**Visit to a dealer in packing machinery**

The dealer supplies contract packers and small manufacturers who seal plastic blisters to printed cards. Their customers do this on hand presses and cannot find staff. They want a blister sealing machine with pick arms: one person fills the blisters, and the machine lays the cards, seals, and sets the packs down outside. They expect to sell about 60 a year. It is a middle-priced product: cost matters, but it must look at home in a clean packing hall.

**Work**
- Six packs a stroke, at least 50 packs a minute.
- Cards 106 x 68 mm, square-cornered, 0.4 mm thick. Blisters up to 40 mm deep.
- Half an hour between card refills.
- Other layouts will follow, so the arms must be resettable with hand tools.

**Customers' tooling**
- Nests 50 mm high, packs 2 x 3 at 118 x 80 mm pitch, up to 5 kg a station.
- Heating moulds up to 5 kg, held by four M8 screws on 310 x 130 mm. They take pulses of up to 24 V and 180 A, 1.5 s in every 6 s, in seven power steps.
- Sealing force 4.7 kN. Each arm carries 1 kg.

**Site**
- 220 V single phase, 5 kW; air at 0.6 MPa.
- Dry hall, wiped down daily.
- Floor space 2.3 m wide by 2.0 m deep, with the arms at full travel; height 2.2 m.
- At most 500 kg, moved on its own wheels.

**Operator**
- Stands at the front and fills nests at 0.8 to 1.0 m above the floor.
- Must be able to move the card feeding back from its station by hand, without tools, to clear jams and change tooling.
- Must be kept away from the press and arms while they move.
- One stop button within reach must cut motor, heat and air.

# The design

**Four jobs in 2.3 metres**

Filling, carding, sealing and unloading have to run at once. Fifty packs a minute is 8.3 strokes, or 7.2 s each, but the moulds allow a pulse every 6 s, so I design for 6 s.

A straight line of four nests needs about 460 mm a station with room for clamps. That is 1.84 m before anything is set down beside it, and the empty nests still have to come back. A round table returns them by itself. I choose a 1,200 mm disc with nests centred at 400 mm radius: filling at the front, cards at the right, press at the rear, unloading at the left. The disc's top is at 850 mm, which puts the nest face at 900 mm.

The disc is 9.5 mm aluminium on a bought four-stop cam indexer, which locks the table in dwell without an encoder. Disc, tooling and clamps come to about 9 kg m². Turning 90 degrees in 1.6 s on a smooth cam peaks near 3.4 rad/s², so I need about 31 N m. A 0.37 kW brake motor through a 1:40 worm gives the cam 2.52 x 40 x 0.67 = 68 N m, or about 115 N m at the table in mid-index. The reducer's clutch slips at 75 N m, which is 128 at the table, below the indexer's 150.

**Keeping 4.7 kN out of the table**

If the disc carried the press force, the hub would see 4,700 N at 312 mm from its edge, nearly 1,500 N m. So the disc only passes the force on. An acetal facing lies 0.4 mm under it on a steel backing plate, and the disc closes that gap and rests there. Four rollers keep it clear while it turns. I estimate 0.12 mm of sag over the backing, still to be measured. A shim chosen at assembly sets the gap.

For the frame I compare a bridge across the table with a C-frame behind it. A bridge needs posts about 500 mm to each side of the press, and the right one stands where the card feeder must roll back. The C-frame leaves both sides open but bends. Its two uprights are 152 x 51 x 3 mm steel tube. The force acts 367 mm in front of their centres: 865 N m each, about 24 MPa at the cover's screw holes. If the upper head arms carry everything alone, they see 686 N m each on 76 x 51 x 3 mm tube, or 47 MPa. The sills under the backing are the same tube with the same lever. Against the steel's 235 MPa yield, a single stroke is safe. Ten a minute make two million in 3,300 hours, so fatigue at the welds and holes must be worked out before release. The price is tilt: the uprights alone open by about 1 mrad over their free 757 mm, and the arms and sills can add 0.9 mrad each, so I allow for 0.8 mm across the 300 mm platen. Six knobs and two draw bolts level the platen for its tilt under load. That tilt is read at full force, but knobs and bolts are turned only with the press stopped and unloaded.

An 80 mm air cylinder gives only 3.0 kN at 0.6 MPa; 100 mm gives 4.71 kN. It stands on the head and drives the press plates through a floating joint, so that two 38.1 mm guide rods alone align them. The guide plate is screwed on, because welding would draw its bush bores out of line. Six 76 mm insulators separate the aluminium platen from the plates above.

The pulse is 24 x 180 = 4.3 kVA, so a 5 kVA transformer at 25 % duty fits the pulse. It sits low in the base. Two 35 mm² leads rise to the platen, with a free arch between a gland on the frame and one on the press.

**Taking packs out**

A swinging arm would turn the packs and sweep a wide arc. I use a straight 450 mm rodless cylinder on a beam hung from the press head. At full travel the packs lie 738 to 962 mm from the table's axis, outside the 626 mm guard. I provide no tray or belt there; the customer's own must take them. A twin-rod cylinder lifts the head 60 mm of its 100 mm. The cup lips then stand 58 mm above the nest, which clears a 40 mm blister by 18 mm. Six 28 mm cups at 60 kPa hold about 220 N against a 10 N load.

**Laying cards**

Picking from the top of a stack needs an elevator to keep the stack level. I hang the stacks above the head instead, so gravity feeds them. The head takes the lowest cards from beneath, swings 155 degrees and presses them onto the nest. The magazine slopes 25 degrees, so the cards lean against one side. Its rods guide 200 mm of stack: 500 cards, or 50 minutes at ten strokes a minute.

With the head drawn in, the cards sweep 255 mm from the pivot, and the feeder's wall stands at 265 mm. Against gravity the swing needs at most about 9 N m: 1 kg at 0.215 m, plus an estimated 3.6 kg of arm at under 0.2 m. The rack actuator gives 17, which leaves 8 for starting and stopping.

Both suction plates are slotted phenolic, so cups move with a spanner. Stop bolts on each head set the cup squeeze at 2 mm, so the cylinders do not crush the cards.

The feeder is a trolley on a docking bar. One hand knob frees it, and it rolls back 330 mm. A collar brings it back to the same place, and a proximity switch lets it run only when docked.

**Made sixty at a time**

Sixty a year pays for no moulds or castings. Outer skins are 1.2 mm sheet, laser-cut and folded: stainless on the base and column, white-coated steel on the feeder. A welded 38 mm stainless tube frame carries the base. The C-frame is sawn tube and laser-cut plate in painted mild steel. Aluminium serves the disc, press plates and feeder brackets. Small holes in the thicker plates are drilled in jigs. Indexer, reducer, motor, cylinders, ball bushes, bearings and controls are bought.

Controls sit in a box on the column's left side. Tubes and leads reach the unloader through trunking and a cable chain, and the feeder through a loop long enough for its travel. The stop button acts through a safety relay on two contactors in series, for motor and heat, and on two air dump valves, one for the cylinders and one for the vacuum ejectors.

The base is welded first. The transformer goes in, then the complete drive from above. The C-frame is bolted on, the housing lowered over it, and the press, disc, unloader, controls and feeder follow. Screwed panels on the base, column and feeder give access later.

**Check against the brief**

- Output: 60 packs a minute on paper. In 6 s, indexing takes 1.6 s, press travel 1.6 s and heat 1.5 s, leaving 1.3 s to cool. To be tested. One person has 4.4 s of standstill to fill six blisters, or 5.6 s at 50 packs a minute; to be timed.
- Sealing force: not shown. The bore gives 4.71 kN, only 0.01 to spare before friction and pressure losses. The press's own weight should offset seal friction; to be tested with a load cell. Below 4.7 kN, a 125 mm cylinder must replace it.
- Heating moulds: the screw pattern, pulse and seven steps are met, as is the 5 kg: 49 N of the cylinder's 4.4 kN lift. Seal evenness depends on levelling for the tilt at full force; to be tested.
- Nests and 5 kg a station: met for drive torque, 31 of 115 N m. The front of the disc has no roller, so a hand leaning there loads the hub; to be tested.
- Arm load of 1 kg: met for force. The unloader's cups sit 18 and 30 mm off the packs' centres, so tilting must be tested.
- Blister depth and card refills: met, 18 mm clear and 50 minutes. The cards fit, with 0.9 mm of play between the rods. Whether the tabs release one at a time under a full stack must be tried.
- Other layouts: met for the cups, which reset with a spanner. The stop bolts have fixed holes; where a new layout covers these, the M6 bolts move to the 7 mm slots, and still need a free place to land. A new card size or pitch needs another magazine plate.
- Supply: met for 220 V and 0.6 MPa. The pulse takes 4.3 kVA before the transformer's losses, while the table stands still, so the 5 kW limit is close; to be tested.
- Floor space: met before any fence is added, 2.03 x 1.71 m, with the cable chain's loop at full travel. Height: met, 1.92 m.
- Mass: estimated at 395 kg. A tally by piece comes nearer 450 kg, which leaves 50 for the fence. Until that is drawn and the first machine weighed, the 500 kg limit stays open. The base's four casters carry 150 kg each, 600 in all: met for moving.
- Filling height: met, 0.90 m.
- Moving the feeder back: met, by one knob and the caster brakes. Its shaft still overhangs the rear row of cards. Off its bar and with full stacks, the bare trolley would weigh about 73 kg with its centre of gravity 0.91 m up. It would tip at 9 to 10 degrees, and 10 is the usual least. Two 19 mm steel plates screwed to its floor add 15 kg and bring that centre down to 0.78 m, 154 mm inside the nearest line of wheels. So I estimate that it tips at 11 degrees; to be tested.
- Stop button: within reach, 0.48 m from the front nest's centre, and provided for motor, heat and air; to be tested. The vacuum ejectors' air branches off before the cylinders' dump valve, which alone would leave them blowing. So they have a dump valve of their own, on the same safety relay; a stop then drops whatever hangs on the cups. A check valve holds the press up; the arms have none yet and can sink, so they need them too.
- Keeping the operator away: missed. The skirt guards only the table's edge. Before release the machine must get a fence, its gate switch wired in series with the stop button, that lets the operator fill nests but not reach the press or arms. Its safety distances have to be worked out within the 0.27 m of width and 0.29 m of depth still free, and over the disc, where the unloader's plate works 0.15 m from the blisters being filled. The model still lacks this fence and its gate switch.
- Daily wiping: outside surfaces are mostly stainless, aluminium, plastic, painted or plated; to be tested with the customers' cleaners.
- Price: not costed. The parts must be priced and the dealer asked for a limit.

design.py (build123d, millimetres) builds the pieces and their assembly, and ends with product, the parts list, where each made piece names the folder of its shop programs. Part 1 of 5:

FILE: design.py
"""Rotary blister sealer: four-station table, air press, unloading arm and card feeder."""

import functools
import itertools
import math

from build123d import *


UP, DOWN, LEFT, RIGHT, FRONT, REAR = (0, 0, 1), (0, 0, -1), (-1, 0, 0), (1, 0, 0), (0, -1, 0), (0, 1, 0)
ORIGIN, BOTH, CUT = (0, 0, 0), (-1, 1), Mode.SUBTRACT

# Stock and standard sizes
SKIN, FLOOR_T, SHIM = 1.21, 0.91, 0.3
T2, T3, T5, T6, T8, T10, T13, T16, T19 = 1.9, 3.04, 4.76, 6.35, 7.94, 9.53, 12.7, 15.88, 19.05
BEND = 1.25  # inside radius, in thicknesses
G_EIGHTH, G_HALF = 9.728, 20.955  # ISO 228 pipe threads
PITCH = {3: 0.5, 4: 0.7, 5: 0.8, 6: 1, 8: 1.25, 10: 1.5, 12: 1.75, 16: 2, 20: 1.5, G_EIGHTH: 0.907, G_HALF: 1.814}
PORT = {5: 5, G_EIGHTH: 7, G_HALF: 12}  # depth of an air port
CLINCH = {4: (5.4, 7.9, 2), 6: (8.7, 11, 4)}  # hole, body and height of a self-clinching nut
CLEAR = {3: 3.4, 4: 4.5, 5: 5.5, 6: 6.6, 8: 9, 10: 11, 12: 13.5, 20: 20.5}
COARSE_M5 = 5.8  # ISO 273 coarse, for holes that lie several bends apart
LEAD_IN, SLIP = 0.5, 0.04

# Base cabinet
CAB_W, CAB_FRONT, CAB_REAR, CAB_LOW, CAB_TOP = 834, -460, 1040, 120, 650
CAB_L, CAB_Y = CAB_REAR - CAB_FRONT, (CAB_FRONT + CAB_REAR) / 2
TUBE, TUBE_WALL = 38.1, 2
FRAME_TOP = CAB_TOP - SKIN
FRAME_H, FRAME_Z = FRAME_TOP - CAB_LOW, (FRAME_TOP + CAB_LOW) / 2
POST_X = CAB_W / 2 - SKIN - TUBE / 2
POST_Y = (CAB_FRONT + SKIN + TUBE / 2, 305, CAB_REAR - SKIN - TUBE / 2)
BAY_Y = [(a + b) / 2 for a, b in zip(POST_Y, POST_Y[1:])]
BAY_L = [b - a - TUBE for a, b in zip(POST_Y, POST_Y[1:])]
RAIL_Z = (CAB_LOW + TUBE / 2, FRAME_TOP - TUBE / 2)
FLOOR_Z = CAB_LOW + TUBE + FLOOR_T
END_OPENING, SIDE_OPENING, DOOR_OPENING = (724, 422), (676, 422), (300, 575)
PANEL_GAP, PANEL_INSET, TAB_LAP = 2, 14, 8
VENT, VENT_PITCH, VENT_ROWS, VENT_SPAN = (80, 5), 12, 21, 318
CASTER_H, CASTER_T, CASTER_HOLES, CASTER_X, CASTER_INSET = CAB_LOW - T10, 4, 56, 368, 60
FOOT_X, FOOT_LIFT = 230, 48
FRAME_BOLT_X, BOSS_H, SLEEVE_D, SLEEVE_WALL = 95, 12, 15.875, 2.5
FAN, FAN_T, FAN_HOLES, FAN_Z = 120, 38, 105, -100
TRAFO_Y, TRAFO_SPAN, RISER, RISER_Y = 880, 170, (240, 160), 880
MAINS_AT, BUTTON_LEAD_AT, FEEDER_LEAD_AT, DOCK_LEAD_AT = (330, -330), (280, -330), (620, 420), (345, -140)  # cable entries

# Table drive
DRIVE_RAIL_Y, DRIVE_PLATE_X, DRIVE_WELL_X, BASE_EARTH_AT = (-190, 110), (-175, 112), (-215, 345), (-145, 40)
CAM_Y, CAM_Z, CAM_D, CAM_END = -80, 720, 25, -135
INDEXER_BOLTS = [(s * 97, y) for s in BOTH for y in (-135, 55)]
WORM_X, WORM_OFFSET, WORM_RATIO, REDUCER_W, MOTOR_DROP = 215, 50, 40, 92, 80
REDUCER_FACES, REDUCER_SPIGOT, REDUCER_PCD = 85, 70, 85  # side face of an NMRV050, four blind M8
REDUCER_PLATE, REDUCER_BOLTS = ((-84, 108), 104), [(y, z) for y in (-70, 94) for z in (-36, 36)]
NOSE_X, NOSE_SPIGOT, SPIGOT_H = WORM_X - REDUCER_FACES / 2 - T10, 56, 4
MOTOR_SHAFT, MOTOR_SPIGOT, MOTOR_PCD, MOTOR_FLANGE, MOTOR_FLANGE_T, MOTOR_HOLE = 14, 110, 130, 160, 10, 10  # IEC 71 B5
FLANGE_Z, FLANGE_SPIGOT, FLANGE_PCD, DOWEL_D, FLANGE_DOWEL, DISC_DOWEL = 800, 50, 90, 8, 52, -47
PIN_SHANK, PIN_HEAD, PIN_LAND = 18, 10, 2  # the flange's dowel is a diamond pin, after DIN 6321 C
DWELL_RING, SWING_RING = (38.1, 25.05), (31.75, 17.05)
COLLAR_L, DWELL_X, DWELL_Z, DWELL_FOOT = 18, -115, 670, 34
SWITCH, SWITCH_HOLES, SWITCH_NOSE = (18, 33, 17), 11, 20  # an SN04 senses through the end face of its nose

# Table and guard
TABLE_D, TABLE_Z, STATION_R = 1200, 850, 400  # nests, press and card head are all centred on the station radius
DISC_Z = TABLE_Z - T10
NEST_Z = TABLE_Z + 50  # face of the nests for which both arms are laid out
ROLLER_D, ROLLER_W, ROLLER_GAP, ROLLER_SET, ROLLER_RAIL_Y = 40, 14, 2, 3, 500  # the rollers carry the disc clear of the backing
ROLLER_Z, ROLLER_SPOTS = DISC_Z - ROLLER_D / 2, [(s * x, y) for x, y in ((POST_X, 0), (250, ROLLER_RAIL_Y)) for s in BOTH]
HUB_D, HUB_H, HUB_SPIGOT, HUB_SINK = 176, DISC_Z - FLANGE_Z, 25, 15
HUB_RISE, HUB_SOCKET, HUB_EDGE, DOWEL_SEAT = 9, 7, 1, DOWEL_D - 0.03
CAP_D, CAP_H, CAP_PCD, CAP_SINK = 108, 18, 70, 9
STUD_R, STUD_SPAN, SPARE_SPAN = 395, 460, 360
CLAMP, CLAMP_TOE, CLAMP_RELIEF, CLAMP_HEEL, CLAMP_SLOT = (140, 24, 12), 10, 2, 8, (112, 7)
CLAMP_POSES = [(225, 30), (208, 30), (270, 30), (270, 30), (340, 30), (160, 122), (180, 42), (220, 50)]
RIM_D, RIM_WALL, RIM_R, RIM_Z, GUARD_LOW = 19.05, 1.2, 615, 848, CAB_TOP + T13
GUARD_R = RIM_R + RIM_D / 2 + 0.2
GUARD_NOTCH, GUARD_BOSS_R, GUARD_ANGLES, BRACKET_W = (21, 80), 440, (26, 154, 206, 270, 334), 40
GUARD_BRACKET_W, GUARD_SET = 60, 3  # the guard is set round the disc in slots
BUTTON_BOX, BUTTON_ANGLE, BUTTON_R, BUTTON_Z = (68, 180, 65), -50, 670, 770
BUTTON_PITCH, BUTTON_FLOOR = 55, 14
SHELF_R, SHELF_ANGLE = math.hypot(BUTTON_R, BUTTON_PITCH), math.degrees(math.atan2(BUTTON_PITCH, BUTTON_R))

# Column and head
HEAD_W, HEAD_FRONT, HEAD_LOW, HEAD_TOP, COLUMN_Y = 434, 260, 1284, 1664, 690
COLUMN_D, COLUMN_H = CAB_REAR - COLUMN_Y, HEAD_TOP - SKIN - CAB_TOP
COVER_NUT_Z, COLUMN_DOOR_Z = (1342, 1612), 1150
BEAM_W, BEAM_H, BEAM_WALL, UPRIGHT_D, RIVET_NUT = 50.8, 76.2, 3, 152.4, (9, 14)  # C-frame
ARM_X = HEAD_W / 2 - SKIN - T10 - BEAM_W / 2
C_W, C_FRONT = 2 * ARM_X + BEAM_W, HEAD_FRONT + SKIN + T8
SILL_Y, SILL_TOP = (STATION_R - 135, 1035), CAB_TOP + T10 + BEAM_H
UPRIGHT_Y, ARM_TOP = COLUMN_Y + SKIN, (1406, 1569)
LEAD_X, LEAD_Y, LEAD_Z, LEAD_LOOP_Z, LEAD_SCREWS = 60, (605, 770), 1230, 1390, (120, 132)  # moving and fixed glands of the heater leads
BACKING, FACING_T, FACING_GAP, FACING_HOLES, BACKING_POSTS = (400, 260), 8, 0.4, (280, 200), 170
FACING_EDGE, FACING_SINK = 1.5, 2  # the screw heads lie well under the face
BACKING_Z = DISC_Z - FACING_GAP - FACING_T - SKIN - T13
MOUNT, MOUNT_Y, MOUNT_Z, MOUNT_HOLES = (100, 162), 440, 1452, (74, 136)
SKIN_SCREWS = [(990, 700), (722, 997)]
COLUMN_SCREW_Z, APRON_H = (780, 1300), 90
HOSE_AT = (-185, 865)
WINDOW, WINDOW_R, WINDOW_Y, WINDOW_Z, PRESS_LEAD_Y = (130, 64), 20, 910, 1085, STATION_R + 87  # cable ways
SELECTOR_X, SELECTOR_Z, SELECTOR_BODY, SELECTOR_HOLES, EARTH_AT = (-332, -270), 1090, (48, 60), 36, (100, -52)
BOX_D, BOX_W, BOX_LOW, BOX_TOP = 163, 340, 1040, 1655
BOX_Y, BOX_Z = COLUMN_Y + BOX_W / 2, (BOX_LOW + BOX_TOP) / 2
PULL, PULL_X = (28, 84), -105
SEAL_T, SEAL_FITTED, DOOR_RIB, DOOR_RIB_X, DOOR_EARTH_AT = 1.5, 1, (10, 480), 129, (85, -250)
EXHAUST_X, EXHAUST_Z = -248, (1138, 1314)  # silencers on the box's rear wall
CONTROL_PLATE, CONTROL_Z, CONTROL_HOLES = (280, 480), 1361, (250, 456)
DIN_L, DIN_Z, DIN_HOLES, DIN_W, DIN_H = 276, (165, 20, -135), 260, 35, 7.5  # EN 60715 TH35
AIR_X, AIR_Y, AIR_Z, AIR_EARS, AIR_EAR_Z = -270, 915, 860, 180, 52
AIR_RISERS = [(AIR_X, 880), (AIR_X + 10, AIR_Y)]  # oiled air for the valves; dry air for the ejectors

# Press
PLATE, CARRIER_TOP, LEVEL_TOP, PLATEN_T = (400, 300), 1140, 1087, 25
INSULATOR_H, INSULATORS = 76, [(x, y) for x in (-130, 0, 130) for y in (-100, 100)]
PLATEN_TOP, PLATEN_SINK = LEVEL_TOP - T13 - INSULATOR_H, 10
KNOBS, DRAW_X, KNOB_STUD = [(x, y) for x in (-182, 0, 182) for y in (-115, 115)], 182, 85
CLOTH_SCREW_X = (-150, -50, 50, 150)
MOULD_HOLES = (310, 130)  # M8 for the heating mould
GUIDE_D, GUIDE_X, GUIDE_L = 38.1, 115, 310  # 1 1/2 inch linear shafting, hardened, ground and chromed as sold
GUIDE_PLATE_Y, GUIDE_SCREW_Y, GUIDE_PLATE_Z = (-70, 85), (-50, 65), ARM_TOP[0] - BEAM_H - T13 - T19
BUSH_D, BUSH_L, BUSH_FLANGE, BUSH_FLANGE_T, BUSH_PCD = 60.325, 76.2, 95.25, 12.7, 77.8  # flanged ball bush SWF24
CYLINDER_Z, CYLINDER_L, CYLINDER_SQ, CYLINDER_CAP = ARM_TOP[1] + T16, 338, 114, 34
CYLINDER_HOLES, PISTON_ROD, ROD_OUT, ROD_THREAD = 89, 25, 51, 40  # ISO 15552, bore 100
PRESS_UP, PRESS_DOWN = 115, 85  # the stroke of 200
RAM_D, RAM_L, JOINT_L, JOINT_GRIP, STOP_Y = 31.75, 180, 70, 24, 52
ROD_SHOULDER = -ROD_OUT - PRESS_UP
JOINT_Z = CYLINDER_Z + ROD_SHOULDER - ROD_THREAD + JOINT_GRIP - JOINT_L
TERMINAL_X, TERMINAL_BASE, TERMINAL, TERMINAL_HOLES, BASE_HOLES = 160, (30, 116, 30), (24, 48, 12), 30, 94
PEDESTAL, BASE_EAR = 56, 12  # the terminal stands 18 above the fixing washers: 32 of creepage

# Unloader
LIFT_X, BEAM_Z, TRAVERSE, LIFT = -350, 1248, 450, 100
LIFT_BODY, LIFT_ROD, LIFT_TOP, LIFT_END = (62, 25, 168), 10, 1181, 10
TWIN_HOLE, TWIN_SINK = 18, 5
LIFT_PLATE_Z, LIFT_SLOT_Z, LIFT_SLOT = (1085, 1288), 1172, (7, 50)
SLIDER, SLIDER_HOLES, SLIDER_Y = (70, 40, 76), (40, 50), LIFT_BODY[1] / 2 + T10
END_BLOCK, END_BLOCK_X, COVER_HOLES, END_HOLES = (25, 44, 78), (-520, 50), 32, 50
BEAM_BAR_Y = SLIDER_Y + 2 + END_BLOCK[1]
SADDLE_Y, SADDLE_X, SADDLE_Z, SADDLE_HOLES = BEAM_BAR_Y + T13, (-85, 160), (-42, 64), (60, 40)
HANGER, BOOM_H, BOOM_Z, BOOM_Y, HANGER_LOW = 50.8, 38.1, 1413, (43, 485), 1262
BOOM_X, HANGER_Y = -HEAD_W / 2 - T8 - HANGER / 2, SADDLE_Y + T10
BOOM_LOW, BOOM_TOP = BOOM_Z - BOOM_H / 2, BOOM_Z + BOOM_H / 2
DUCT, DUCT_Y, TIE_Y = 50, (40, 495), (178, 378)
LINK_P, LINK_H, LINK_W, LINK_TURN, LINK_HOLES, LINK_HOLE_Y = 41, 34, 42, 45, (18, 30), 7
CHAIN_AT = (-247, 16, 1349)
CHAIN_FIXED, CHAIN_FREE, LINK_PLAY = 13, 10, 4
CHAIN_HEADINGS = [90, 135] + [180] * 11 + [225, 270, 315] + [360] * 7
CHAIN_BENDS = [b - a for a, b in zip(CHAIN_HEADINGS, CHAIN_HEADINGS[1:])][-CHAIN_FREE:]
PHENOLIC, SLOT_W, PICK_STEM = 8, 7, 36
STACK_X, STACK_Y = 118, 80  # pitch of the 2 x 3 packs, in the magazine, on both heads and in the nests
PICK_PLATE, SLOT_PITCH = (290, 350), 26
PICK_CUPS = [(i * SLOT_PITCH, j * STACK_Y) for i in (-3.5, 1.5) for j in (-1, 0, 1)]  # set in their slots, one wholly on each pack
# Each head runs onto two stop bolts, which land between the cards on the nest or the magazine plate when the cups are squeezed
STOP_BOLTS, CUP_SQUEEZE = [(0, s * STACK_Y / 2) for s in BOTH], 2
LOOM_D, LOOM_INSET, TIE_HOLE = 10, 8, 4
LOOM_TIES = [((LOOM_INSET - PICK_PLATE[0] / 2, y), 0) for y in (-130, -65, 0, 65, 130)] + [((x, LOOM_INSET - PICK_PLATE[1] / 2), 90) for x in (-78, 0)]
PICK_Z = LIFT_TOP - LIFT_BODY[2] - 1 - LIFT_END - PHENOLIC

# Feeder
FEED_X, FEED_Y, FEED_D, FEED_W, DECK_Z = 860, 330, 340, 456, 1378  # the wall stands 10 outside the sweep of the cards
FEED_H = DECK_Z - T6 - CAB_LOW
NARROW_OPENING, WIDE_OPENING, FEED_PANEL_Z = (260, 1160), (360, 1160), 752
FEED_CASTERS = [(x, y) for x in (-295, 130) for y in (-188, 188)]  # the inner pair stands on outriggers under the overhanging head
OUTRIGGER, DECK_HOLE, FLOOR_HOLE = 80, (-100, 130), (-100, 90)
BALLAST, BALLAST_X, BALLAST_HOLES = (180, 280), 50, (140, 240)  # two plates, beside the hose
SENSOR_BOX, SENSOR_HOLES, SENSOR_AT, SOCKETS = (30, 104, 22), 90, (-40, 20), [14 * (k - 2.5) for k in range(6)]
DOCK_X, DOCK_D, DOCK_BLOCK, DOCK_HOLES = 470, 22.225, (50.8, 100, 50.8), (38, 70)
DOCK_OVER, DOCK_ACROSS, DOCK_RISE = 3, 8, 6  # room to set the feeder along, across and in height
BUFFER_T, DOCK_COLLAR = 8, (41.3, 14)
DOCK_FLAG, FLAG_REACH, FLAG_GAP, FLAG_SCREWS = (56, 46), 13, 2, [(x, -12) for x in (18, 38)]
DOCK_SWITCH_X = -DOCK_BLOCK[0] / 2 - T6 - FLAG_GAP - SWITCH_NOSE
DOCK_Y = (-DOCK_BLOCK[1] / 2 - DOCK_OVER - DOCK_COLLAR[1], FEED_Y + DOCK_BLOCK[1] / 2 + BUFFER_T)
DOCK_Z, DOCK_L = CASTER_H - DOCK_BLOCK[2] / 2, DOCK_Y[1] - DOCK_Y[0]
PIVOT_Z, SHAFT_D, SHAFT_FLATS, SHAFT_HOLES, SHAFT_Y = 1285, 17, 10, 30, (-251, 270)
SHAFT_GROUND = SHAFT_D - 0.04  # before its chrome
KEY, KEY_Y, KEY_SEAT, KEYWAY_W = (5, 28), 250, 3, 4.97  # DIN 6885, keyway P9
SWING_POSE, SLOPE, MAGAZINE_R = 22, 25, 249
CHEEK_IN, EAR_W, BEARING_HOLES, BEARING_T = FEED_W / 2 - T10, 102, 54, 11
FOOT_BAR, FOOT_BAR_L, FOOT_BAR_X, CHEEK_SCREWS, FOOT_BOLTS = 25.4, 280, FEED_X - 25, (-128, -20, 90), (-80, 120)
TIE_AT, TIE_D = (FEED_X + 105, 1422), 15.875
LEDGE, LEDGE_L, LEDGE_SIDE, LEDGE_TOP = 19.05, 210, 170, 120
PLUNGE_BODY, PLUNGE_ROD, PLUNGE_TOP, PLUNGE_END, PLUNGE, PLUNGE_POSE = (54, 21, 228), 8, 82, 8, 175, 29
HEAD_OFFSET = SHAFT_FLATS / 2 + T10 + PLUNGE_BODY[1] / 2
PIVOT_X = STATION_R + HEAD_OFFSET
CARD_PLATE, CARD_STEM = (196, 280), 52
CARD_Z = PLUNGE_TOP - PLUNGE_BODY[2] - 1 - PLUNGE_POSE - PLUNGE_END - PHENOLIC
MAGAZINE_X, MAGAZINE_TONGUE, WEB = (-130, 118), (260, 280), 10.4  # for square-cornered cards of 106 x 68
TAB_REACH = (2.5, 4.5)  # under a card's lower and upper edge; the stack leans on the lower rods
STACKS = [(s * STACK_X / 2, j * STACK_Y) for s in BOTH for j in (-1, 0, 1)]
CARD_CUPS = [(i * SLOT_PITCH, j * STACK_Y) for i in (-3, -1, 1, 3) for j in (-1, 0, 1)]
ROD_D, ROD_L, ROD_TIP, ROD_SPAN = 11.112, 212, (6, 12), 76  # wider than the webs, so that no card catches on them
END_RODS = [(i * STACK_X, j * STACK_Y) for i in (-1, 0, 1) for j in (-1, 0, 1)]
SIDE_RODS = [((i * STACK_X + s * ROD_SPAN) / 2, j * STACK_Y / 2) for i in BOTH for s in BOTH for j in (-3, -1, 1, 3)]
RODS = END_RODS + SIDE_RODS
SWING_SWITCH_Z = 46
CLIP_BORE, CLIP_W, CLIP_T, CLIP_REACH, HOSE_SLOPE = 22, 25, 2, 29, 34  # DIN 3016 clip that holds the hose beside the head's sweep
WYE_L, WYE_PITCH, WYE_DROP = 35, 12, 30


# ---------------------------------------------------------------- patterns and features

def grid(a, b, x=0, y=0):
    """The corners of a rectangle a by b about (x, y); two points if a or b is 0."""
    return sorted({(x + i * a / 2, y + j * b / 2) for i in BOTH for j in BOTH})


def polar(r, angle):
    return r * math.cos(math.radians(angle)), r * math.sin(math.radians(angle))


def ring(d, count, start=0):
    return [polar(d / 2, start + k * 360 / count) for k in range(count)]


def seat(at, way=UP):
    """A place whose z points along way; on an upright face its y points up."""
    return Location(Plane(at, x_dir=RIGHT if way[2] else Vector(UP).cross(Vector(way)), z_dir=way))


def level(z):
    return Pos(0, 0, z)


def on(face, spots, z=0):
    return [face * Pos(x, y, z) for x, y in spots]


def block(x, y, z, mode=Mode.ADD, r=0):
    """A box; each size is (from, to) or a width about 0. r rounds its upright edges."""
    (x0, x1), (y0, y1), (z0, z1) = (sorted(v) if isinstance(v, tuple) else (-v / 2, v / 2) for v in (x, y, z))
    with BuildSketch(Plane(((x0 + x1) / 2, (y0 + y1) / 2, z0))) as plan:
        RectangleRounded(x1 - x0, y1 - y0, r) if r else Rectangle(x1 - x0, y1 - y0)
    extrude(plan.sketch, z1 - z0, mode=mode)


def boss(face, d, length, spots=((0, 0),), mode=Mode.ADD):
    with BuildSketch(Plane(face)) as plan:
        with Locations(*spots):
            Circle(d / 2)
    extrude(plan.sketch, length, mode=mode)


def hexagon(face, flats, length, mode=Mode.ADD):
    with BuildSketch(Plane(face)) as plan:
        RegularPolygon(flats / 2, 6, major_radius=False)
    extrude(plan.sketch, length, mode=mode)


def drill(face, d, depth, spots=((0, 0),)):
    boss(face, d, -depth, spots, CUT)


def slot(face, w, travel, depth, spots=((0, 0),), rotation=0):
    with BuildSketch(Plane(face)) as plan:
        with Locations(*spots):
            SlotCenterToCenter(travel, w, rotation=rotation)
    extrude(plan.sketch, -depth, mode=CUT)


def tap(face, m, depth, spots=((0, 0),)):
    """Blind threads: the core hole runs three pitches deeper and ends in the drill's point."""
    core, bottom = round(m - PITCH[m] + 0.01, 1) / 2, depth + 3 * PITCH[m]
    hole = turned([(0, 0), (m / 2, 0), (m / 2, -depth), (core, -depth), (core, -bottom), (0, -bottom - 0.6 * core)])
    with Locations(*on(face, spots)):
        add(hole, mode=CUT)


def countersink(face, m, depth, spots, sunk=0):
    """For ISO 10642 heads."""
    with Locations(*on(face, spots)):
        CounterSinkHole(CLEAR[m] / 2, 1.12 * m + sunk, depth, 90)


def turned(profile):
    with BuildPart() as part:
        with BuildSketch(Plane.XZ):
            Polygon(*profile, align=None)
        revolve(axis=Axis.Z)
    return part.part


def round_bar(d, length, bore=0):
    """A turned bar or sleeve on z = 0, with a lead-in at every edge."""
    with BuildPart() as part:
        boss(level(0), d, length)
        if bore:
            drill(level(length), bore, length)
        chamfer(part.edges().filter_by(GeomType.CIRCLE), LEAD_IN)
    return part.part


def folded(plane, path, t, bend=BEND):
    """The section of a sheet folded square along path; the metal lies to the left of it."""
    points = [Vector(p) for p in path]
    normals = [Vector(UP).cross((b - a).normalized()) for a, b in zip(points, points[1:])]
    shifts = [normals[0], *(a + b for a, b in zip(normals, normals[1:])), normals[-1]]
    others = [p + shift * t for p, shift in zip(points, shifts)]
    with BuildSketch(plane) as section:
        Polygon(*points, *others[::-1], align=None)
        for k in range(1, len(points) - 1):
            turns_left = normals[k - 1].cross(normals[k]).Z > 0
            for corner, outside in ((points[k], turns_left), (others[k], not turns_left)):
                fillet(section.vertices().sort_by_distance(corner)[0], (bend + outside) * t)
    return section.sketch


def tube(plane, w, h, wall, length):
    """Stock box section, centred on plane."""
    with BuildPart() as part:
        with BuildSketch(plane):
            RectangleRounded(w, h, 1.5 * wall)
            RectangleRounded(w - 2 * wall, h - 2 * wall, 0.5 * wall, mode=CUT)
        extrude(amount=length / 2, both=True)
    return part.part


def plate(x, y, t, *holes, r=0):
    """A rectangular plate on z = 0 with through holes, each group given as (diameter, spots)."""
    with BuildPart() as part:
        block(x, y, (0, t), r=r)
        for d, spots in holes:
            drill(level(t), d, t, spots)
    return part.part


def window(face, size, depth=SKIN, r=2):
    with BuildSketch(Plane(face)) as plan:
        RectangleRounded(*size, r)
    extrude(plan.sketch, -depth, mode=CUT)


def panel_spots(opening):
    return grid(opening[0] - 2 * PANEL_INSET, opening[1] - 2 * PANEL_INSET)


# ---------------------------------------------------------------- base cabinet

def make_frame_post():
    return tube(Plane.XY, TUBE, TUBE, TUBE_WALL, FRAME_H)


def make_front_side_rail():
    return tube(Plane.ZX, TUBE, TUBE, TUBE_WALL, BAY_L[0])


def make_rear_side_rail():
    return tube(Plane.ZX, TUBE, TUBE, TUBE_WALL, BAY_L[1])


def make_cross_rail():
    return tube(Plane.YZ, TUBE, TUBE, TUBE_WALL, 2 * POST_X - TUBE)


def make_bearer():  # a cross rail to which the C-frame or the transformer is bolted
    with BuildPart() as part:
        add(make_cross_rail())
        drill(level(TUBE / 2), 16.272, TUBE, grid(2 * FRAME_BOLT_X, 0))  # 41/64 inch drill
    return part.part


def make_bearer_sleeve():  # keeps the bolt from crushing the bearer
    with BuildPart() as part:
        boss(level(-TUBE / 2), SLEEVE_D, TUBE)
        drill(level(TUBE / 2), SLEEVE_D - 2 * SLEEVE_WALL, TUBE)
    return part.part


def make_end_rail():  # a cross rail through which the feet rise
    with BuildPart() as part:
        add(make_cross_rail())
        drill(level(TUBE / 2), 18, TUBE, grid(2 * FOOT_X, 0))
    return part.part


def make_caster_pad():
    foot = FOOT_X - CASTER_X
    with BuildPart() as part:
        add(plate((-42, 40), (-CASTER_INSET, 45), T10, (8, grid(CASTER_HOLES, CASTER_HOLES)), r=5))
        add(plate((foot - 28, 40), (-CASTER_INSET - 17, -CASTER_INSET + 26), T10, (16, [(foot, -CASTER_INSET)]), r=5))
    return part.part


def make_drive_plate():
    between = (DRIVE_RAIL_Y[0] + TUBE / 2, DRIVE_RAIL_Y[1] - TUBE / 2)
    return plate(DRIVE_PLATE_X, between, T13, (10, INDEXER_BOLTS), (6, [BASE_EARTH_AT]), (5, grid(0, 20, DWELL_X - DWELL_FOOT, CAM_Y)))


def make_cabinet_floor():
    with BuildPart() as part:
        with BuildSketch():
            Rectangle(2 * POST_X, POST_Y[2] - POST_Y[0])
            with Locations(*[(s * POST_X, y - CAB_Y) for s in BOTH for y in POST_Y]):
                Rectangle(TUBE + 8, TUBE + 8, mode=CUT)
            with Locations(*grid(2 * FOOT_X, POST_Y[2] - POST_Y[0])):
                Rectangle(24, 24, mode=CUT)
        extrude(amount=FLOOR_T)
        drill(level(FLOOR_T), CLEAR[10], FLOOR_T, grid(2 * FRAME_BOLT_X, TRAFO_SPAN, y=TRAFO_Y - CAB_Y))
        drill(Pos(0, -CAB_Y, FLOOR_T), 22, FLOOR_T, [DOCK_LEAD_AT])
    return part.part


def corner_skin(w, length, h, z, end_opening, side_opening, side_y=0):
    """The left side and the front of a cabinet in one fold, about the cabinet's middle."""
    with BuildPart() as part:
        extrude(folded(Plane.XY, [(-w / 2, length / 2 - SKIN), (-w / 2, -length / 2), (w / 2, -length / 2)], SKIN), h)
        window(seat((0, -length / 2, z), FRONT), end_opening)
        window(seat((-w / 2, side_y, z), LEFT), side_opening)
    return part.part


def make_front_skin():
    return corner_skin(CAB_W, CAB_L, FRAME_H, FRAME_H / 2, END_OPENING, SIDE_OPENING, BAY_Y[0] - CAB_Y)


def make_rear_skin():
    with BuildPart() as part:
        add(corner_skin(CAB_W, CAB_L, FRAME_H, FRAME_H / 2, END_OPENING, SIDE_OPENING, CAB_Y - BAY_Y[0]))
        drill(seat((-CAB_W / 2, CAB_Y - FEEDER_LEAD_AT[0], FEEDER_LEAD_AT[1] - CAB_LOW), LEFT), 34, SKIN)
    return part.part


def make_cabinet_top():
    with BuildPart() as part:
        block(CAB_W, (CAB_FRONT, CAB_REAR), (0, SKIN), r=(BEND + 1) * SKIN)
        well = (DRIVE_RAIL_Y[0] + TUBE / 2 - 4, DRIVE_RAIL_Y[1] - TUBE / 2 + 4)
        block(DRIVE_WELL_X, well, (0, SKIN), CUT, r=5)
        window(Pos(0, RISER_Y, SKIN), RISER, r=WINDOW_R)  # cable way into the column
        drill(level(SKIN), CLEAR[20], SKIN, [MAINS_AT, BUTTON_LEAD_AT])
        drill(level(SKIN), CLEAR[10], SKIN, [(s * FRAME_BOLT_X, y) for s in BOTH for y in POST_Y[1:]])
    return part.part


def panel(opening):
    return plate(opening[0] - 2 * PANEL_GAP, opening[1] - 2 * PANEL_GAP, SKIN, (CLEAR[6], panel_spots(opening)), r=2)


def make_end_panel():
    return panel(END_OPENING)


def make_fan_panel():
    with BuildPart() as part:
        add(panel(END_OPENING))
        with BuildSketch():
            with Locations((0, FAN_Z)):
                with GridLocations(0, 8, 1, 14):
                    SlotOverall(FAN_HOLES - 13, VENT[1])
        extrude(amount=SKIN, mode=CUT)
        drill(level(SKIN), CLEAR[4], SKIN, grid(FAN_HOLES, FAN_HOLES, y=FAN_Z))
    return part.part


def make_vent_panel():
    with BuildPart() as part:
        add(panel(SIDE_OPENING))
        with BuildSketch():
            with GridLocations(VENT_SPAN, VENT_PITCH, 2, VENT_ROWS):
                SlotOverall(*VENT)
        extrude(amount=SKIN, mode=CUT)
    return part.part


def make_panel_tab():  # welded behind a corner of an opening
    reach = (-14, PANEL_INSET + TAB_LAP)
    return plate(reach, reach, T6, (6, [(0, 0)]), r=3)


def make_dock_lug():
    with BuildPart() as part:
        block((POST_X - TUBE / 2 - DOCK_X, 20), (-26, CAB_LOW - DOCK_Z), (0, T6), r=2)
        slot(level(T6), CLEAR[10], 2 * DOCK_RISE, T6, rotation=90)
        drill(level(T6), 3, T6, grid(0, SWITCH_HOLES, DOCK_SWITCH_X))
    return part.part


def make_dock_bar():
    with BuildPart() as part:
        add(round_bar(DOCK_D, DOCK_L))
        tap(level(DOCK_L), 10, 22)
        tap(seat(ORIGIN, DOWN), 10, 22)
    return part.part


# ---------------------------------------------------------------- table and guard

def flag_collar(outside, bore):
    with BuildPart() as part:
        add(round_bar(outside, COLLAR_L, bore))
        drill(seat((0, outside / 2, COLLAR_L / 2), REAR), 6, outside / 2)
    return part.part


def make_dwell_collar():
    return flag_collar(*DWELL_RING)


def make_dwell_bracket():
    rise = DWELL_Z - FRAME_TOP
    with BuildPart() as part:
        extrude(folded(Plane.XZ, [(-DWELL_FOOT - 10, 0), (T3, 0), (T3, rise + 18)], T3), BRACKET_W / 2, both=True)
        drill(level(T3), CLEAR[5], T3, grid(0, 20, -DWELL_FOOT))
        drill(seat((0, 0, rise), LEFT), 3, T3, grid(SWITCH_HOLES, 0))
    return part.part


def make_reducer_plate():  # its stepped bore takes the spigots of the reducer and of the indexer
    with BuildPart() as part:
        add(plate(*REDUCER_PLATE, T10, (NOSE_SPIGOT, [(0, 0)]), (CLEAR[8], REDUCER_BOLTS), r=6))
        drill(level(T10), REDUCER_SPIGOT, SPIGOT_H)
        countersink(seat(ORIGIN, DOWN), 8, T10, ring(REDUCER_PCD, 4, 45))
    return part.part


def make_roller_stand():  # the roller is set in its slot to the height of the hub
    with BuildPart() as part:
        block(BRACKET_W, (CAB_TOP - ROLLER_Z, 15), (0, T6), r=2)
        slot(level(T6), CLEAR[10], 2 * ROLLER_SET, T6, rotation=90)
    return part.part


def make_table_hub():
    r, pilot, socket, c = HUB_D / 2, (HUB_SPIGOT - SLIP) / 2, FLANGE_SPIGOT / 2, HUB_EDGE
    top = HUB_H + HUB_RISE
    with BuildPart() as part:
        add(turned([(0, HUB_SOCKET), (socket, HUB_SOCKET), (socket, c), (socket + c, 0), (r - c, 0), (r, c), (r, HUB_H - c), (r - c, HUB_H),
                    (pilot, HUB_H), (pilot, top - c), (pilot - c, top), (0, top)]))
        drill(level(HUB_H), CLEAR[10], HUB_H, ring(FLANGE_PCD, 6))
        drill(level(HUB_H), 18, HUB_SINK, ring(FLANGE_PCD, 6))
        tap(level(HUB_H), 8, 20, ring(CAP_PCD, 6, 30))
        drill(level(HUB_H), DOWEL_SEAT, HUB_H, [(0, FLANGE_DOWEL), (0, DISC_DOWEL)])
    return part.part


def station_spots(span):
    """Two points at each of the four stations, counterclockwise."""
    return [tuple(Vector(STUD_R, s * span / 2).rotate(Axis.Z, 90 * k))[:2] for k in range(4) for s in BOTH]


def make_table_disc():
    with BuildPart() as part:
        boss(level(0), TABLE_D, T10)
        drill(level(T10), HUB_SPIGOT, T10)
        drill(level(T10), DOWEL_D, T10, [(0, DISC_DOWEL)])
        drill(level(T10), CLEAR[8], T10, ring(CAP_PCD, 6, 30))
        drill(level(T10), 6, T10, station_spots(STUD_SPAN) + station_spots(SPARE_SPAN))
    return part.part


def make_hub_cap():
    with BuildPart() as part:
        boss(level(0), CAP_D, CAP_H)
        chamfer(part.edges().filter_by(GeomType.CIRCLE), 1)
        drill(level(CAP_H), CLEAR[8], CAP_H, ring(CAP_PCD, 6, 30))
        drill(level(CAP_H), 14, CAP_SINK, ring(CAP_PCD, 6, 30))
    return part.part


def make_mould_clamp():
    length, w, h = CLAMP
    with BuildPart() as part:
        with BuildSketch():
            Rectangle(length, w, align=(Align.MIN, Align.CENTER))
            with Locations((length - CLAMP_TOE - 2 - CLAMP_SLOT[0] / 2, 0)):
                SlotOverall(*CLAMP_SLOT, mode=CUT)
        extrude(amount=h)
        block((0, length - CLAMP_TOE), w, (0, CLAMP_RELIEF), CUT)
        drill(level(h), 6, h, [(CLAMP_HEEL, 0)])
    return part.part


def make_guard_skirt():
    half_angle, rise = GUARD_NOTCH
    with BuildPart() as part:
        with BuildSketch():
            Circle(GUARD_R + SKIN)
            Circle(GUARD_R, mode=CUT)
        extrude(amount=RIM_Z - GUARD_LOW)
        with BuildSketch():  # clears the C-frame
            Polygon((0, 0), polar(TABLE_D, 90 - half_angle), polar(TABLE_D, 90 + half_angle), align=None)
        extrude(amount=rise, mode=CUT)
    return part.part


def make_guard_rim():
    with BuildPart() as part:
        with BuildSketch(Plane.XZ):
            with Locations((RIM_R, 0)):
                Circle(RIM_D / 2)
                Circle(RIM_D / 2 - RIM_WALL, mode=CUT)
        revolve(axis=Axis.Z)
    return part.part


def make_guard_boss():
    with BuildPart() as part:
        boss(level(0), 36, T13)
        drill(level(T13), 8, T13)
    return part.part


def make_guard_bracket():
    reach = math.sqrt(GUARD_R ** 2 - (GUARD_BRACKET_W / 2) ** 2) - GUARD_BOSS_R - 0.1
    with BuildPart() as part:
        extrude(folded(Plane.XZ, [(-20, 0), (reach, 0), (reach, 90)], T6, bend=2), GUARD_BRACKET_W / 2, both=True)
        slot(level(T6), CLEAR[8], 2 * GUARD_SET, T6)
    return part.part


def make_button_shelf():  # one under each end of the button box
    back = GUARD_R + SKIN - SHELF_R
    with BuildPart() as part:
        extrude(folded(Plane.XZ, [(back, 70), (back, -T5), (20, -T5)], T5), BRACKET_W / 2, both=True)
        drill(level(0), CLEAR[5], T5)
    return part.part


# ---------------------------------------------------------------- press frame

def make_sill():
    return tube(Plane.ZX, BEAM_H, BEAM_W, BEAM_WALL, SILL_Y[1] - SILL_Y[0])


def make_sill_foot():
    return plate(C_W + 12, 34, T10, (CLEAR[10], grid(2 * FRAME_BOLT_X, 0)), r=3)


def make_upright():
    middle = (SILL_TOP + ARM_TOP[1]) / 2
    with BuildPart() as part:
        add(tube(Plane.XY, BEAM_W, UPRIGHT_D, BEAM_WALL, ARM_TOP[1] - SILL_TOP))
        drill(seat((0, -UPRIGHT_D / 2, 0), FRONT), RIVET_NUT[0], BEAM_WALL, [(0, z - middle) for z in COLUMN_SCREW_Z])
    return part.part


def make_head_arm():
    return tube(Plane.ZX, BEAM_H, BEAM_W, BEAM_WALL, UPRIGHT_Y - C_FRONT)


def make_backing_post():
    return tube(Plane.XY, BEAM_W, BEAM_H, BEAM_WALL, BACKING_Z - SILL_TOP)


def make_backing_plate():  # its two large holes let the driver through to the sill bolts
    return plate(C_W + 12, BACKING[1], T13, (6, grid(*FACING_HOLES)), (22, grid(2 * FRAME_BOLT_X, 0, y=POST_Y[1] - STATION_R)), r=10)


def make_backing_shim():  # its gauge is chosen at assembly, to set the gap under the disc
    return plate(*BACKING, SKIN, (CLEAR[6], grid(*FACING_HOLES)), r=10)


def make_backing_facing():
    with BuildPart() as part:
        block(*BACKING, (0, FACING_T), r=10)
        chamfer(part.edges().group_by(Axis.Z)[-1], FACING_EDGE)
        countersink(level(FACING_T), 6, FACING_T, grid(*FACING_HOLES), FACING_SINK)
    return part.part


def make_cylinder_plate():
    return plate(C_W - 20, 140, T16, (56, [(0, 0)]), (CLEAR[10], grid(CYLINDER_HOLES, CYLINDER_HOLES)), r=5)


def bush_screw_spots():
    return [(s * GUIDE_X + x, y) for s in BOTH for x, y in ring(BUSH_PCD, 4, 45)]


def make_guide_pad():
    return plate(BEAM_W - 10, GUIDE_PLATE_Y, T13, (8, [(0, y) for y in GUIDE_SCREW_Y]), r=5)


def make_lead_plate():
    return plate(2 * ARM_X - BEAM_W, 60, T3, (CLEAR[20], grid(2 * LEAD_X, 0)))


def guide_screw_spots():
    return [(s * ARM_X, y) for s in BOTH for y in GUIDE_SCREW_Y]


def make_guide_plate():  # screwed on, so that no weld draws its bores out of line
    return plate(C_W - 20, GUIDE_PLATE_Y, T19, (60, [(0, 0)]), (BUSH_D, grid(2 * GUIDE_X, 0)), (8, bush_screw_spots()),
                 (CLEAR[12], [(0, STOP_Y)]), (CLEAR[8], guide_screw_spots()), r=5)


def make_nose_bar():
    span = COVER_NUT_Z[1] - COVER_NUT_Z[0]
    return plate(BEAM_W + 10, span + 34, T8, (8, grid(0, span)), r=3)


def make_mount_pad():
    return plate(MOUNT[0], MOUNT[1] + 30, T10, (8, grid(*MOUNT_HOLES)), (22, [(0, 0)]), r=5)


def make_skin_pad():
    return plate(36, 36, T10, (6, [(0, 0)]), r=5)


# ---------------------------------------------------------------- column, head and control box

def make_column_skin():
    x = HEAD_W / 2
    with BuildPart() as part:
        extrude(folded(Plane.XY, [(x, 0), (x, COLUMN_D), (-x, COLUMN_D), (-x, 0)], SKIN), COLUMN_H)
        window(seat((0, COLUMN_D, COLUMN_DOOR_Z - CAB_TOP), REAR), DOOR_OPENING)
        window(seat((-x, WINDOW_Y - COLUMN_Y, WINDOW_Z - CAB_TOP), LEFT), WINDOW, r=WINDOW_R)  # cable way into the control box
        drill(seat((x, -COLUMN_Y, -CAB_TOP), RIGHT), CLEAR[6], HEAD_W, SKIN_SCREWS)
    return part.part


def make_column_lid():
    with BuildPart() as part:
        block(HEAD_W, (0, COLUMN_D), (0, SKIN))
        fillet(part.edges().filter_by(Axis.Z).group_by(Axis.Y)[-1], (BEND + 1) * SKIN)
        drill(level(SKIN), 34, SKIN, [(HOSE_AT[0], HOSE_AT[1] - COLUMN_Y)])
    return part.part


def make_column_front():
    return plate(HEAD_W - 2 * SKIN - 1, (APRON_H + 1, COLUMN_SCREW_Z[1] + 15 - CAB_TOP), SKIN,
                 (CLEAR[6], [(s * ARM_X, z - CAB_TOP) for s in BOTH for z in COLUMN_SCREW_Z]), r=2)


def make_column_apron():  # closes the column between the sills
    return plate(2 * ARM_X - BEAM_W - 6, (0, APRON_H), SKIN)


def make_head_hood():
    x, h = HEAD_W / 2, HEAD_TOP - HEAD_LOW
    with BuildPart() as part:
        extrude(folded(Plane.XZ, [(x, 0), (x, h), (-x, h), (-x, 0)], SKIN), COLUMN_Y - HEAD_FRONT - SKIN)
        window(Pos(0, STATION_R - COLUMN_Y, h), (CYLINDER_SQ + 8, CYLINDER_SQ + 8), r=6)
        drill(Pos(0, PRESS_LEAD_Y - COLUMN_Y, h), 34, SKIN)
        drill(seat((x, MOUNT_Y - COLUMN_Y, MOUNT_Z - HEAD_LOW), RIGHT), CLEAR[8], HEAD_W, grid(*MOUNT_HOLES))
        drill(seat((x, MOUNT_Y - COLUMN_Y, MOUNT_Z - HEAD_LOW), RIGHT), 22, SKIN)  # the touch screen's lead
    return part.part


def make_head_cover():
    return plate(HEAD_W, (0, HEAD_TOP - HEAD_LOW), SKIN, (CLEAR[8], [(s * ARM_X, z - HEAD_LOW) for s in BOTH for z in COVER_NUT_Z]), r=3)


def make_control_box():
    y, h = BOX_W / 2, BOX_TOP - BOX_LOW - 2 * SKIN
    with BuildPart() as part:
        extrude(folded(Plane.XY, [(0, y), (-BOX_D, y), (-BOX_D, -y), (0, -y)], SKIN), h / 2, both=True)
        window(seat((-BOX_D, 0, 0), LEFT), DOOR_OPENING)
        for x in SELECTOR_X:  # tap selector and main switch
            selector = seat((x + HEAD_W / 2, y, SELECTOR_Z - BOX_Z), REAR)
            drill(selector, 34, SKIN)
            drill(selector, CLEAR[4], SKIN, grid(SELECTOR_HOLES, SELECTOR_HOLES))
        drill(seat((EXHAUST_X + HEAD_W / 2, y, -BOX_Z), REAR), CLEAR[20], SKIN, [(0, z) for z in EXHAUST_Z])
    return part.part


def make_box_roof():
    with BuildPart() as part:
        block((-BOX_D, 0), BOX_W, (0, SKIN))
        fillet(part.edges().filter_by(Axis.Z).group_by(Axis.X)[0], (BEND + 1) * SKIN)
    return part.part


def make_box_floor():
    with BuildPart() as part:
        add(make_box_roof())
        drill(level(SKIN), 22, SKIN, [(x + HEAD_W / 2, y - BOX_Y) for x, y in AIR_RISERS])
    return part.part


def make_door():
    with BuildPart() as part:
        add(panel(DOOR_OPENING))
        window(Pos(PULL_X, 0, SKIN), PULL)
    return part.part


def door_ring(lap, t, hole):
    """A ring behind the control box's door, reaching lap beyond the opening, with a lobe for each screw."""
    (w, h), spots = DOOR_OPENING, panel_spots(DOOR_OPENING)
    with BuildPart() as part:
        with BuildSketch() as clear:
            Rectangle(w - 2 * TAB_LAP, h - 2 * TAB_LAP)
            with Locations(*spots):
                Rectangle(24, 24, mode=CUT)
            fillet(clear.vertices(), 4)
        block(w + 2 * lap, h + 2 * lap, (0, t), r=3)
        extrude(clear.sketch, t, mode=CUT)
        drill(level(t), hole, t, spots)
    return part.part


def make_door_frame():  # closes the gap round the door from behind
    return door_ring(6, T6, 6)


def make_door_seal():
    return door_ring(0, SEAL_T, CLEAR[6])


def make_door_rib():
    return plate((0, DOOR_RIB[0]), DOOR_RIB[1], T3)


def din_spots():
    return [spot for z in DIN_Z for spot in grid(DIN_HOLES, 0, y=z)]


def make_control_plate():
    return plate(*CONTROL_PLATE, T2, (CLEAR[6], grid(*CONTROL_HOLES)), (CLINCH[4][0], din_spots()), (CLINCH[6][0], [EARTH_AT]), r=5)


# ---------------------------------------------------------------- press

def make_guide_rod():
    with BuildPart() as part:
        add(round_bar(GUIDE_D, GUIDE_L))
        tap(seat(ORIGIN, DOWN), 12, 22)
    return part.part


def make_ram():
    with BuildPart() as part:
        add(round_bar(RAM_D, RAM_L))
        tap(seat(ORIGIN, DOWN), 12, 22)
        tap(level(RAM_L), 20, 28)
    return part.part


def lead_screw_spots():
    return grid(LEAD_SCREWS[0], 0, y=LEAD_SCREWS[1])


def make_carrier_plate():
    return plate(*PLATE, T13, (CLEAR[12], [(0, 0), *grid(2 * GUIDE_X, 0)]), (8, KNOBS), (CLEAR[10], grid(2 * DRAW_X, 0)),
                 (12, [(0, STOP_Y)]), (6, lead_screw_spots()), r=2)


def make_lead_bracket():  # its glands grip the heater leads on the moving press
    gland = LEAD_Y[0] - STATION_R
    return plate(2 * LEAD_X + 40, (LEAD_SCREWS[1] - 10, gland + 20), T3, (CLEAR[6], lead_screw_spots()), (CLEAR[20], grid(2 * LEAD_X, 0, y=gland)), r=5)


def make_levelling_plate():
    with BuildPart() as part:
        add(plate(*PLATE, T13, (10, grid(2 * DRAW_X, 0)), r=2))
        countersink(level(T13), 8, T13, INSULATORS)
    return part.part


def make_platen():
    with BuildPart() as part:
        add(plate(*PLATE, PLATEN_T, (CLEAR[8], INSULATORS), (8, grid(*MOULD_HOLES)), (6, grid(2 * TERMINAL_X, BASE_HOLES)), r=2))
        drill(seat(ORIGIN, DOWN), 14, PLATEN_SINK, INSULATORS)
        for way in (FRONT, REAR):
            tap(seat((0, way[1] * PLATE[1] / 2, PLATEN_T / 2), way), 6, 13, [(x, 0) for x in CLOTH_SCREW_X])
    return part.part


def make_terminal_base():
    w, length, h = TERMINAL_BASE
    with BuildPart() as part:
        add(plate(w, length, h, (CLEAR[6], grid(0, BASE_HOLES)), (6, grid(0, TERMINAL_HOLES)), (CLEAR[8], [(0, 0)]), r=3))
        for s in BOTH:
            block(w, (s * PEDESTAL / 2, s * length / 2), (BASE_EAR, h), CUT)
    return part.part


def make_heater_terminal():
    with BuildPart() as part:
        add(plate(*TERMINAL, (8, [(0, 0)]), r=2))
        countersink(level(TERMINAL[2]), 6, TERMINAL[2], grid(0, TERMINAL_HOLES))  # leaves room for the spanner
    return part.part


# ---------------------------------------------------------------- unloader

def make_boom_plate():
    return plate(*MOUNT, T8, (CLEAR[8], grid(*MOUNT_HOLES)), r=6)


def make_boom():
    return tube(Plane.ZX, BOOM_H, HANGER, BEAM_WALL, BOOM_Y[1] - BOOM_Y[0])


def make_boom_cap():
    return plate(HANGER, BOOM_H, T3, r=1.5 * BEAM_WALL)


def make_hanger():
    return tube(Plane.XY, HANGER, HANGER, BEAM_WALL, BOOM_LOW - HANGER_LOW)


def make_gusset():
    leg, reach, nose = 60, 34, 8
    with BuildPart() as part:
        with BuildSketch():
            Polygon((0, 0), (0, -leg), (nose, -leg), (reach, -nose), (reach, 0), align=None)
        extrude(amount=T6)
    return part.part


def make_saddle_plate():
    (x0, x1), (z0, z1), corner = SADDLE_X, SADDLE_Z, 42
    with BuildPart() as part:
        with BuildSketch():
            Polygon((x0, z0), (x1, z0), (x1, z1 - 20), (x1 - corner, z1), (x0 + corner, z1), (x0, z1 - 22), align=None)
            with Locations(*grid(*SADDLE_HOLES), (x1 - 36, 0)):
                SlotOverall(36, CLEAR[8], mode=CUT)
        extrude(amount=T10)
    return part.part

def make_chain_lug():
    return plate((-10, HANGER_Y - CHAIN_AT[1]), (-LINK_HOLES[1] - 6, -4), T5, (4, [(LINK_HOLE_Y, -z) for z in LINK_HOLES]), r=1)


def end_block_spots(span):
    return [spot for x in END_BLOCK_X for spot in grid(0, span, x)]


def make_beam_bar():
    ends = (END_BLOCK_X[0] - END_BLOCK[0] / 2, END_BLOCK_X[1] + END_BLOCK[0] / 2)
    with BuildPart() as part:
        add(plate(ends, BEAM_H, T13, (8, grid(*SADDLE_HOLES))))
        countersink(seat(ORIGIN, DOWN), 6, T13, end_block_spots(END_HOLES))
    return part.part


def make_beam_cover():
    (a, b), half, depth = END_BLOCK_X, END_BLOCK[0] / 2, SLIDER_Y + 2 - T3
    with BuildPart() as part:
        hat = [(a - half, depth), (a + half, depth), (a + half, -T3), (b - half, -T3), (b - half, depth), (b + half, depth)]
        extrude(folded(Plane.XY, hat, T3), END_BLOCK[2] / 2 + 1, both=True)
        drill(seat((0, depth, 0), FRONT), COARSE_M5, T3, end_block_spots(COVER_HOLES))
    return part.part


def twin_spots(body, top=0):
    """The four mounting holes of a twin-rod cylinder whose upper end lies at top."""
    return [(s * (body[0] / 2 - 6), top + z) for s in BOTH for z in (-TWIN_HOLE, 2 - body[2] / 2)]


def make_lift_plate():
    with BuildPart() as part:
        add(plate(LIFT_BODY[0] + 2, tuple(z - BEAM_Z for z in LIFT_PLATE_Z), T10, (CLEAR[5], grid(*SLIDER_HOLES)),
                  (4, twin_spots(LIFT_BODY, LIFT_TOP - BEAM_Z)), r=2))
        slot(Pos(0, LIFT_SLOT_Z - BEAM_Z, T10), *LIFT_SLOT, T10, rotation=90)
    return part.part


def chain_pins():
    pins = [Vector(CHAIN_AT)]
    for heading in CHAIN_HEADINGS:
        x, z = polar(LINK_P, heading)
        pins.append(pins[-1] + Vector(x, 0, z))
    return pins


def make_chain_bracket():
    end = chain_pins()[-1] - Vector(LIFT_X, LIFT_BODY[1] / 2, BEAM_Z + LINK_H / 2)
    with BuildPart() as part:
        extrude(folded(Plane.YZ.offset(end.X + 8), [(26, end.Z), (-T3, end.Z), (-T3, 15)], T3), LIFT_BODY[0] / 2 - end.X - 8)
        block((end.X, -LIFT_BODY[0] / 2), (-T3, 0), (0, END_BLOCK[2] / 2 + 2.5), CUT)  # passes over the cover's end
        drill(seat((0, -T3, 0), FRONT), CLEAR[5], T3, grid(SLIDER_HOLES[0], 0, y=SLIDER_HOLES[1] / 2))
        drill(level(end.Z), CLINCH[4][0], T3, [(end.X + x, end.Y + LINK_HOLE_Y) for x in LINK_HOLES])
    return part.part


def suction_plate(size, rows, screws):
    """Rows of slots for the cups, in three lengths end to end; the middle stays whole for the cylinder."""
    step = (size[1] - 20) / 3
    slots = [((i - (rows - 1) / 2) * SLOT_PITCH, j * step) for i in range(rows) for j in (-1, 0, 1)]
    with BuildPart() as part:
        with BuildSketch():
            RectangleRounded(*size, 8)
            with Locations(*[(x, y) for x, y in slots if y or abs(x) > max(sx for sx, _ in screws) + 12]):
                SlotOverall(step - 14, SLOT_W, rotation=90, mode=CUT)
        extrude(amount=PHENOLIC)
        drill(level(PHENOLIC), CLEAR[5], PHENOLIC, screws)
        drill(level(PHENOLIC), CLEAR[6], PHENOLIC, STOP_BOLTS)
    return part.part


def make_pick_plate():
    with BuildPart() as part:
        add(suction_plate(PICK_PLATE, 10, grid(LIFT_BODY[0] - 12, 0)))
        drill(level(PHENOLIC), TIE_HOLE, PHENOLIC, [Vector(spot) + Vector(polar(LOOM_INSET + 0.5, turn)) for spot, turn in LOOM_TIES])
    return part.part


# ---------------------------------------------------------------- feeder

def make_feeder_floor():
    dock, tip, root = DOCK_X - FEED_X, DOCK_BLOCK[1] / 2 - 3, 70
    with BuildPart() as part:
        with BuildSketch():
            RectangleRounded(FEED_D, FEED_W, 3)
            Polygon((dock - 47, tip), (dock - 47, -tip), (dock + 45, -tip), (-FEED_D / 2, -root), (-FEED_D / 2, root), (dock + 45, tip), align=None)
            for x, y in FEED_CASTERS[:2]:
                with Locations((x - OUTRIGGER / 2, y)):
                    RectangleRounded(-x, OUTRIGGER, 6, align=(Align.MIN, Align.CENTER))
        extrude(amount=T10)
        drill(level(T10), 8, T10, [spot for x, y in FEED_CASTERS for spot in grid(CASTER_HOLES, CASTER_HOLES, x, y)])
        drill(level(T10), 40, T10, [FLOOR_HOLE])
        drill(level(T10), 8, T10, grid(*BALLAST_HOLES, x=BALLAST_X))
        slot(Pos(dock, 0, T10), SLOT_W, DOCK_HOLES[0] + 2 * DOCK_ACROSS, T10, grid(0, DOCK_HOLES[1]))
        slot(Pos(dock, 0, T10), CLEAR[10], 2 * DOCK_ACROSS, T10)
    return part.part


def make_feeder_ballast():  # keeps the feeder from tipping when it is off its bar
    return plate(*BALLAST, T19, (CLEAR[8], grid(*BALLAST_HOLES)), r=5)


FLAG_SEAT = seat((-DOCK_BLOCK[0] / 2, 0, 0), LEFT)


def make_dock_block():
    w, length, h = DOCK_BLOCK
    with BuildPart() as part:
        block(w, length, h)
        drill(seat((0, -length / 2, 0), FRONT), 22.5, length)
        tap(level(h / 2), 6, 14, grid(*DOCK_HOLES))
        drill(level(h / 2), 8, h / 2)
        tap(FLAG_SEAT, 6, 12, FLAG_SCREWS)
    return part.part


def make_dock_flag():  # slides across the dock switch's face as the block meets its collar
    tip = DOCK_BLOCK[1] / 2 + FLAG_REACH
    return plate((tip - DOCK_FLAG[0], tip), DOCK_FLAG[1], T6, (CLEAR[6], FLAG_SCREWS), r=2)


def make_feeder_skin():
    return corner_skin(FEED_D, FEED_W, FEED_H, FEED_PANEL_Z - CAB_LOW, NARROW_OPENING, WIDE_OPENING)


def make_feeder_tab():
    return make_panel_tab()


def make_narrow_panel():
    return panel(NARROW_OPENING)


def make_wide_panel():
    return panel(WIDE_OPENING)


def foot_bolt_spots():
    return [(FOOT_BAR_X - FEED_X + x, s * (CHEEK_IN - FOOT_BAR / 2)) for x in FOOT_BOLTS for s in BOTH]


def make_feeder_deck():
    return plate(FEED_D, FEED_W, T6, (6, foot_bolt_spots()), (40, [DECK_HOLE]), (4, grid(0, SENSOR_HOLES, *SENSOR_AT)), r=3)


def make_foot_bar():
    with BuildPart() as part:
        block(FOOT_BAR_L, FOOT_BAR, FOOT_BAR)
        drill(level(FOOT_BAR / 2), CLEAR[6], FOOT_BAR, [(x, 0) for x in FOOT_BOLTS])
        drill(seat((0, -FOOT_BAR / 2, 0), FRONT), 6, FOOT_BAR, [(x, 0) for x in CHEEK_SCREWS])
    return part.part


def sloped(along, out):
    """A point of the cheek, so far down the magazine's slope and so far out from the pivot."""
    return tuple(Vector(along, out).rotate(Axis.Z, -SLOPE))[:2]


def cheek_spots():
    feet = [(FOOT_BAR_X + x - PIVOT_X, DECK_Z + FOOT_BAR / 2 - PIVOT_Z) for x in CHEEK_SCREWS]
    ledge = [sloped(HEAD_OFFSET + s * LEDGE_SIDE / 2, MAGAZINE_R - LEDGE / 2) for s in BOTH]
    return [*feet, *ledge, (TIE_AT[0] - PIVOT_X, TIE_AT[1] - PIVOT_Z)]


def make_cheek():
    ear, toe, deck, tail = EAR_W / 2, -43, DECK_Z - PIVOT_Z, TIE_AT[0] + 20 - PIVOT_X
    peak, knee, throat = sloped(-86, MAGAZINE_R), sloped(146, MAGAZINE_R), (10, 170)
    with BuildPart() as part:
        with BuildSketch():
            with BuildLine():
                Polyline(throat, (-32, 131), (-ear, 125), (-ear, toe), (ear, toe), (ear, 64), (ear + 38, deck), (tail, deck),
                         (tail, knee[1]), knee, peak)
                RadiusArc(peak, throat, 300)
            make_face()
            with Locations((0, toe)):
                SlotCenterToCenter(-2 * toe, 21, rotation=90, mode=CUT)
        extrude(amount=T10)
        drill(level(T10), CLEAR[10], T10, grid(BEARING_HOLES, BEARING_HOLES))
        drill(level(T10), CLEAR[6], T10, cheek_spots())
        drill(level(T10), CLEAR[4], T10, grid(SWITCH_HOLES, 0, y=SWING_SWITCH_Z))
    return part.part


def make_tie_bar():
    with BuildPart() as part:
        add(round_bar(TIE_D, 2 * CHEEK_IN))
        tap(level(2 * CHEEK_IN), 6, 14)
        tap(seat(ORIGIN, DOWN), 6, 14)
    return part.part


def make_ledge():
    with BuildPart() as part:
        block(LEDGE_L, LEDGE, LEDGE)
        drill(level(LEDGE / 2), 6, LEDGE, grid(LEDGE_TOP, 0))
        drill(seat((0, -LEDGE / 2, 0), FRONT), 6, LEDGE, grid(LEDGE_SIDE, 0))
    return part.part


def make_magazine_plate():
    with BuildPart() as part:
        add(plate(MAGAZINE_X, FEED_W, T10, (CLEAR[6], grid(LEDGE_TOP, 2 * CHEEK_IN - LEDGE)), r=6))
        block(*MAGAZINE_TONGUE, (0, T10), r=6)
        drill(level(T10), CLEAR[5], T10, RODS)
        for x, y in STACKS:
            window(Pos(x, y, T10), (STACK_X - WEB, STACK_Y - WEB), T10, r=1)
    return part.part
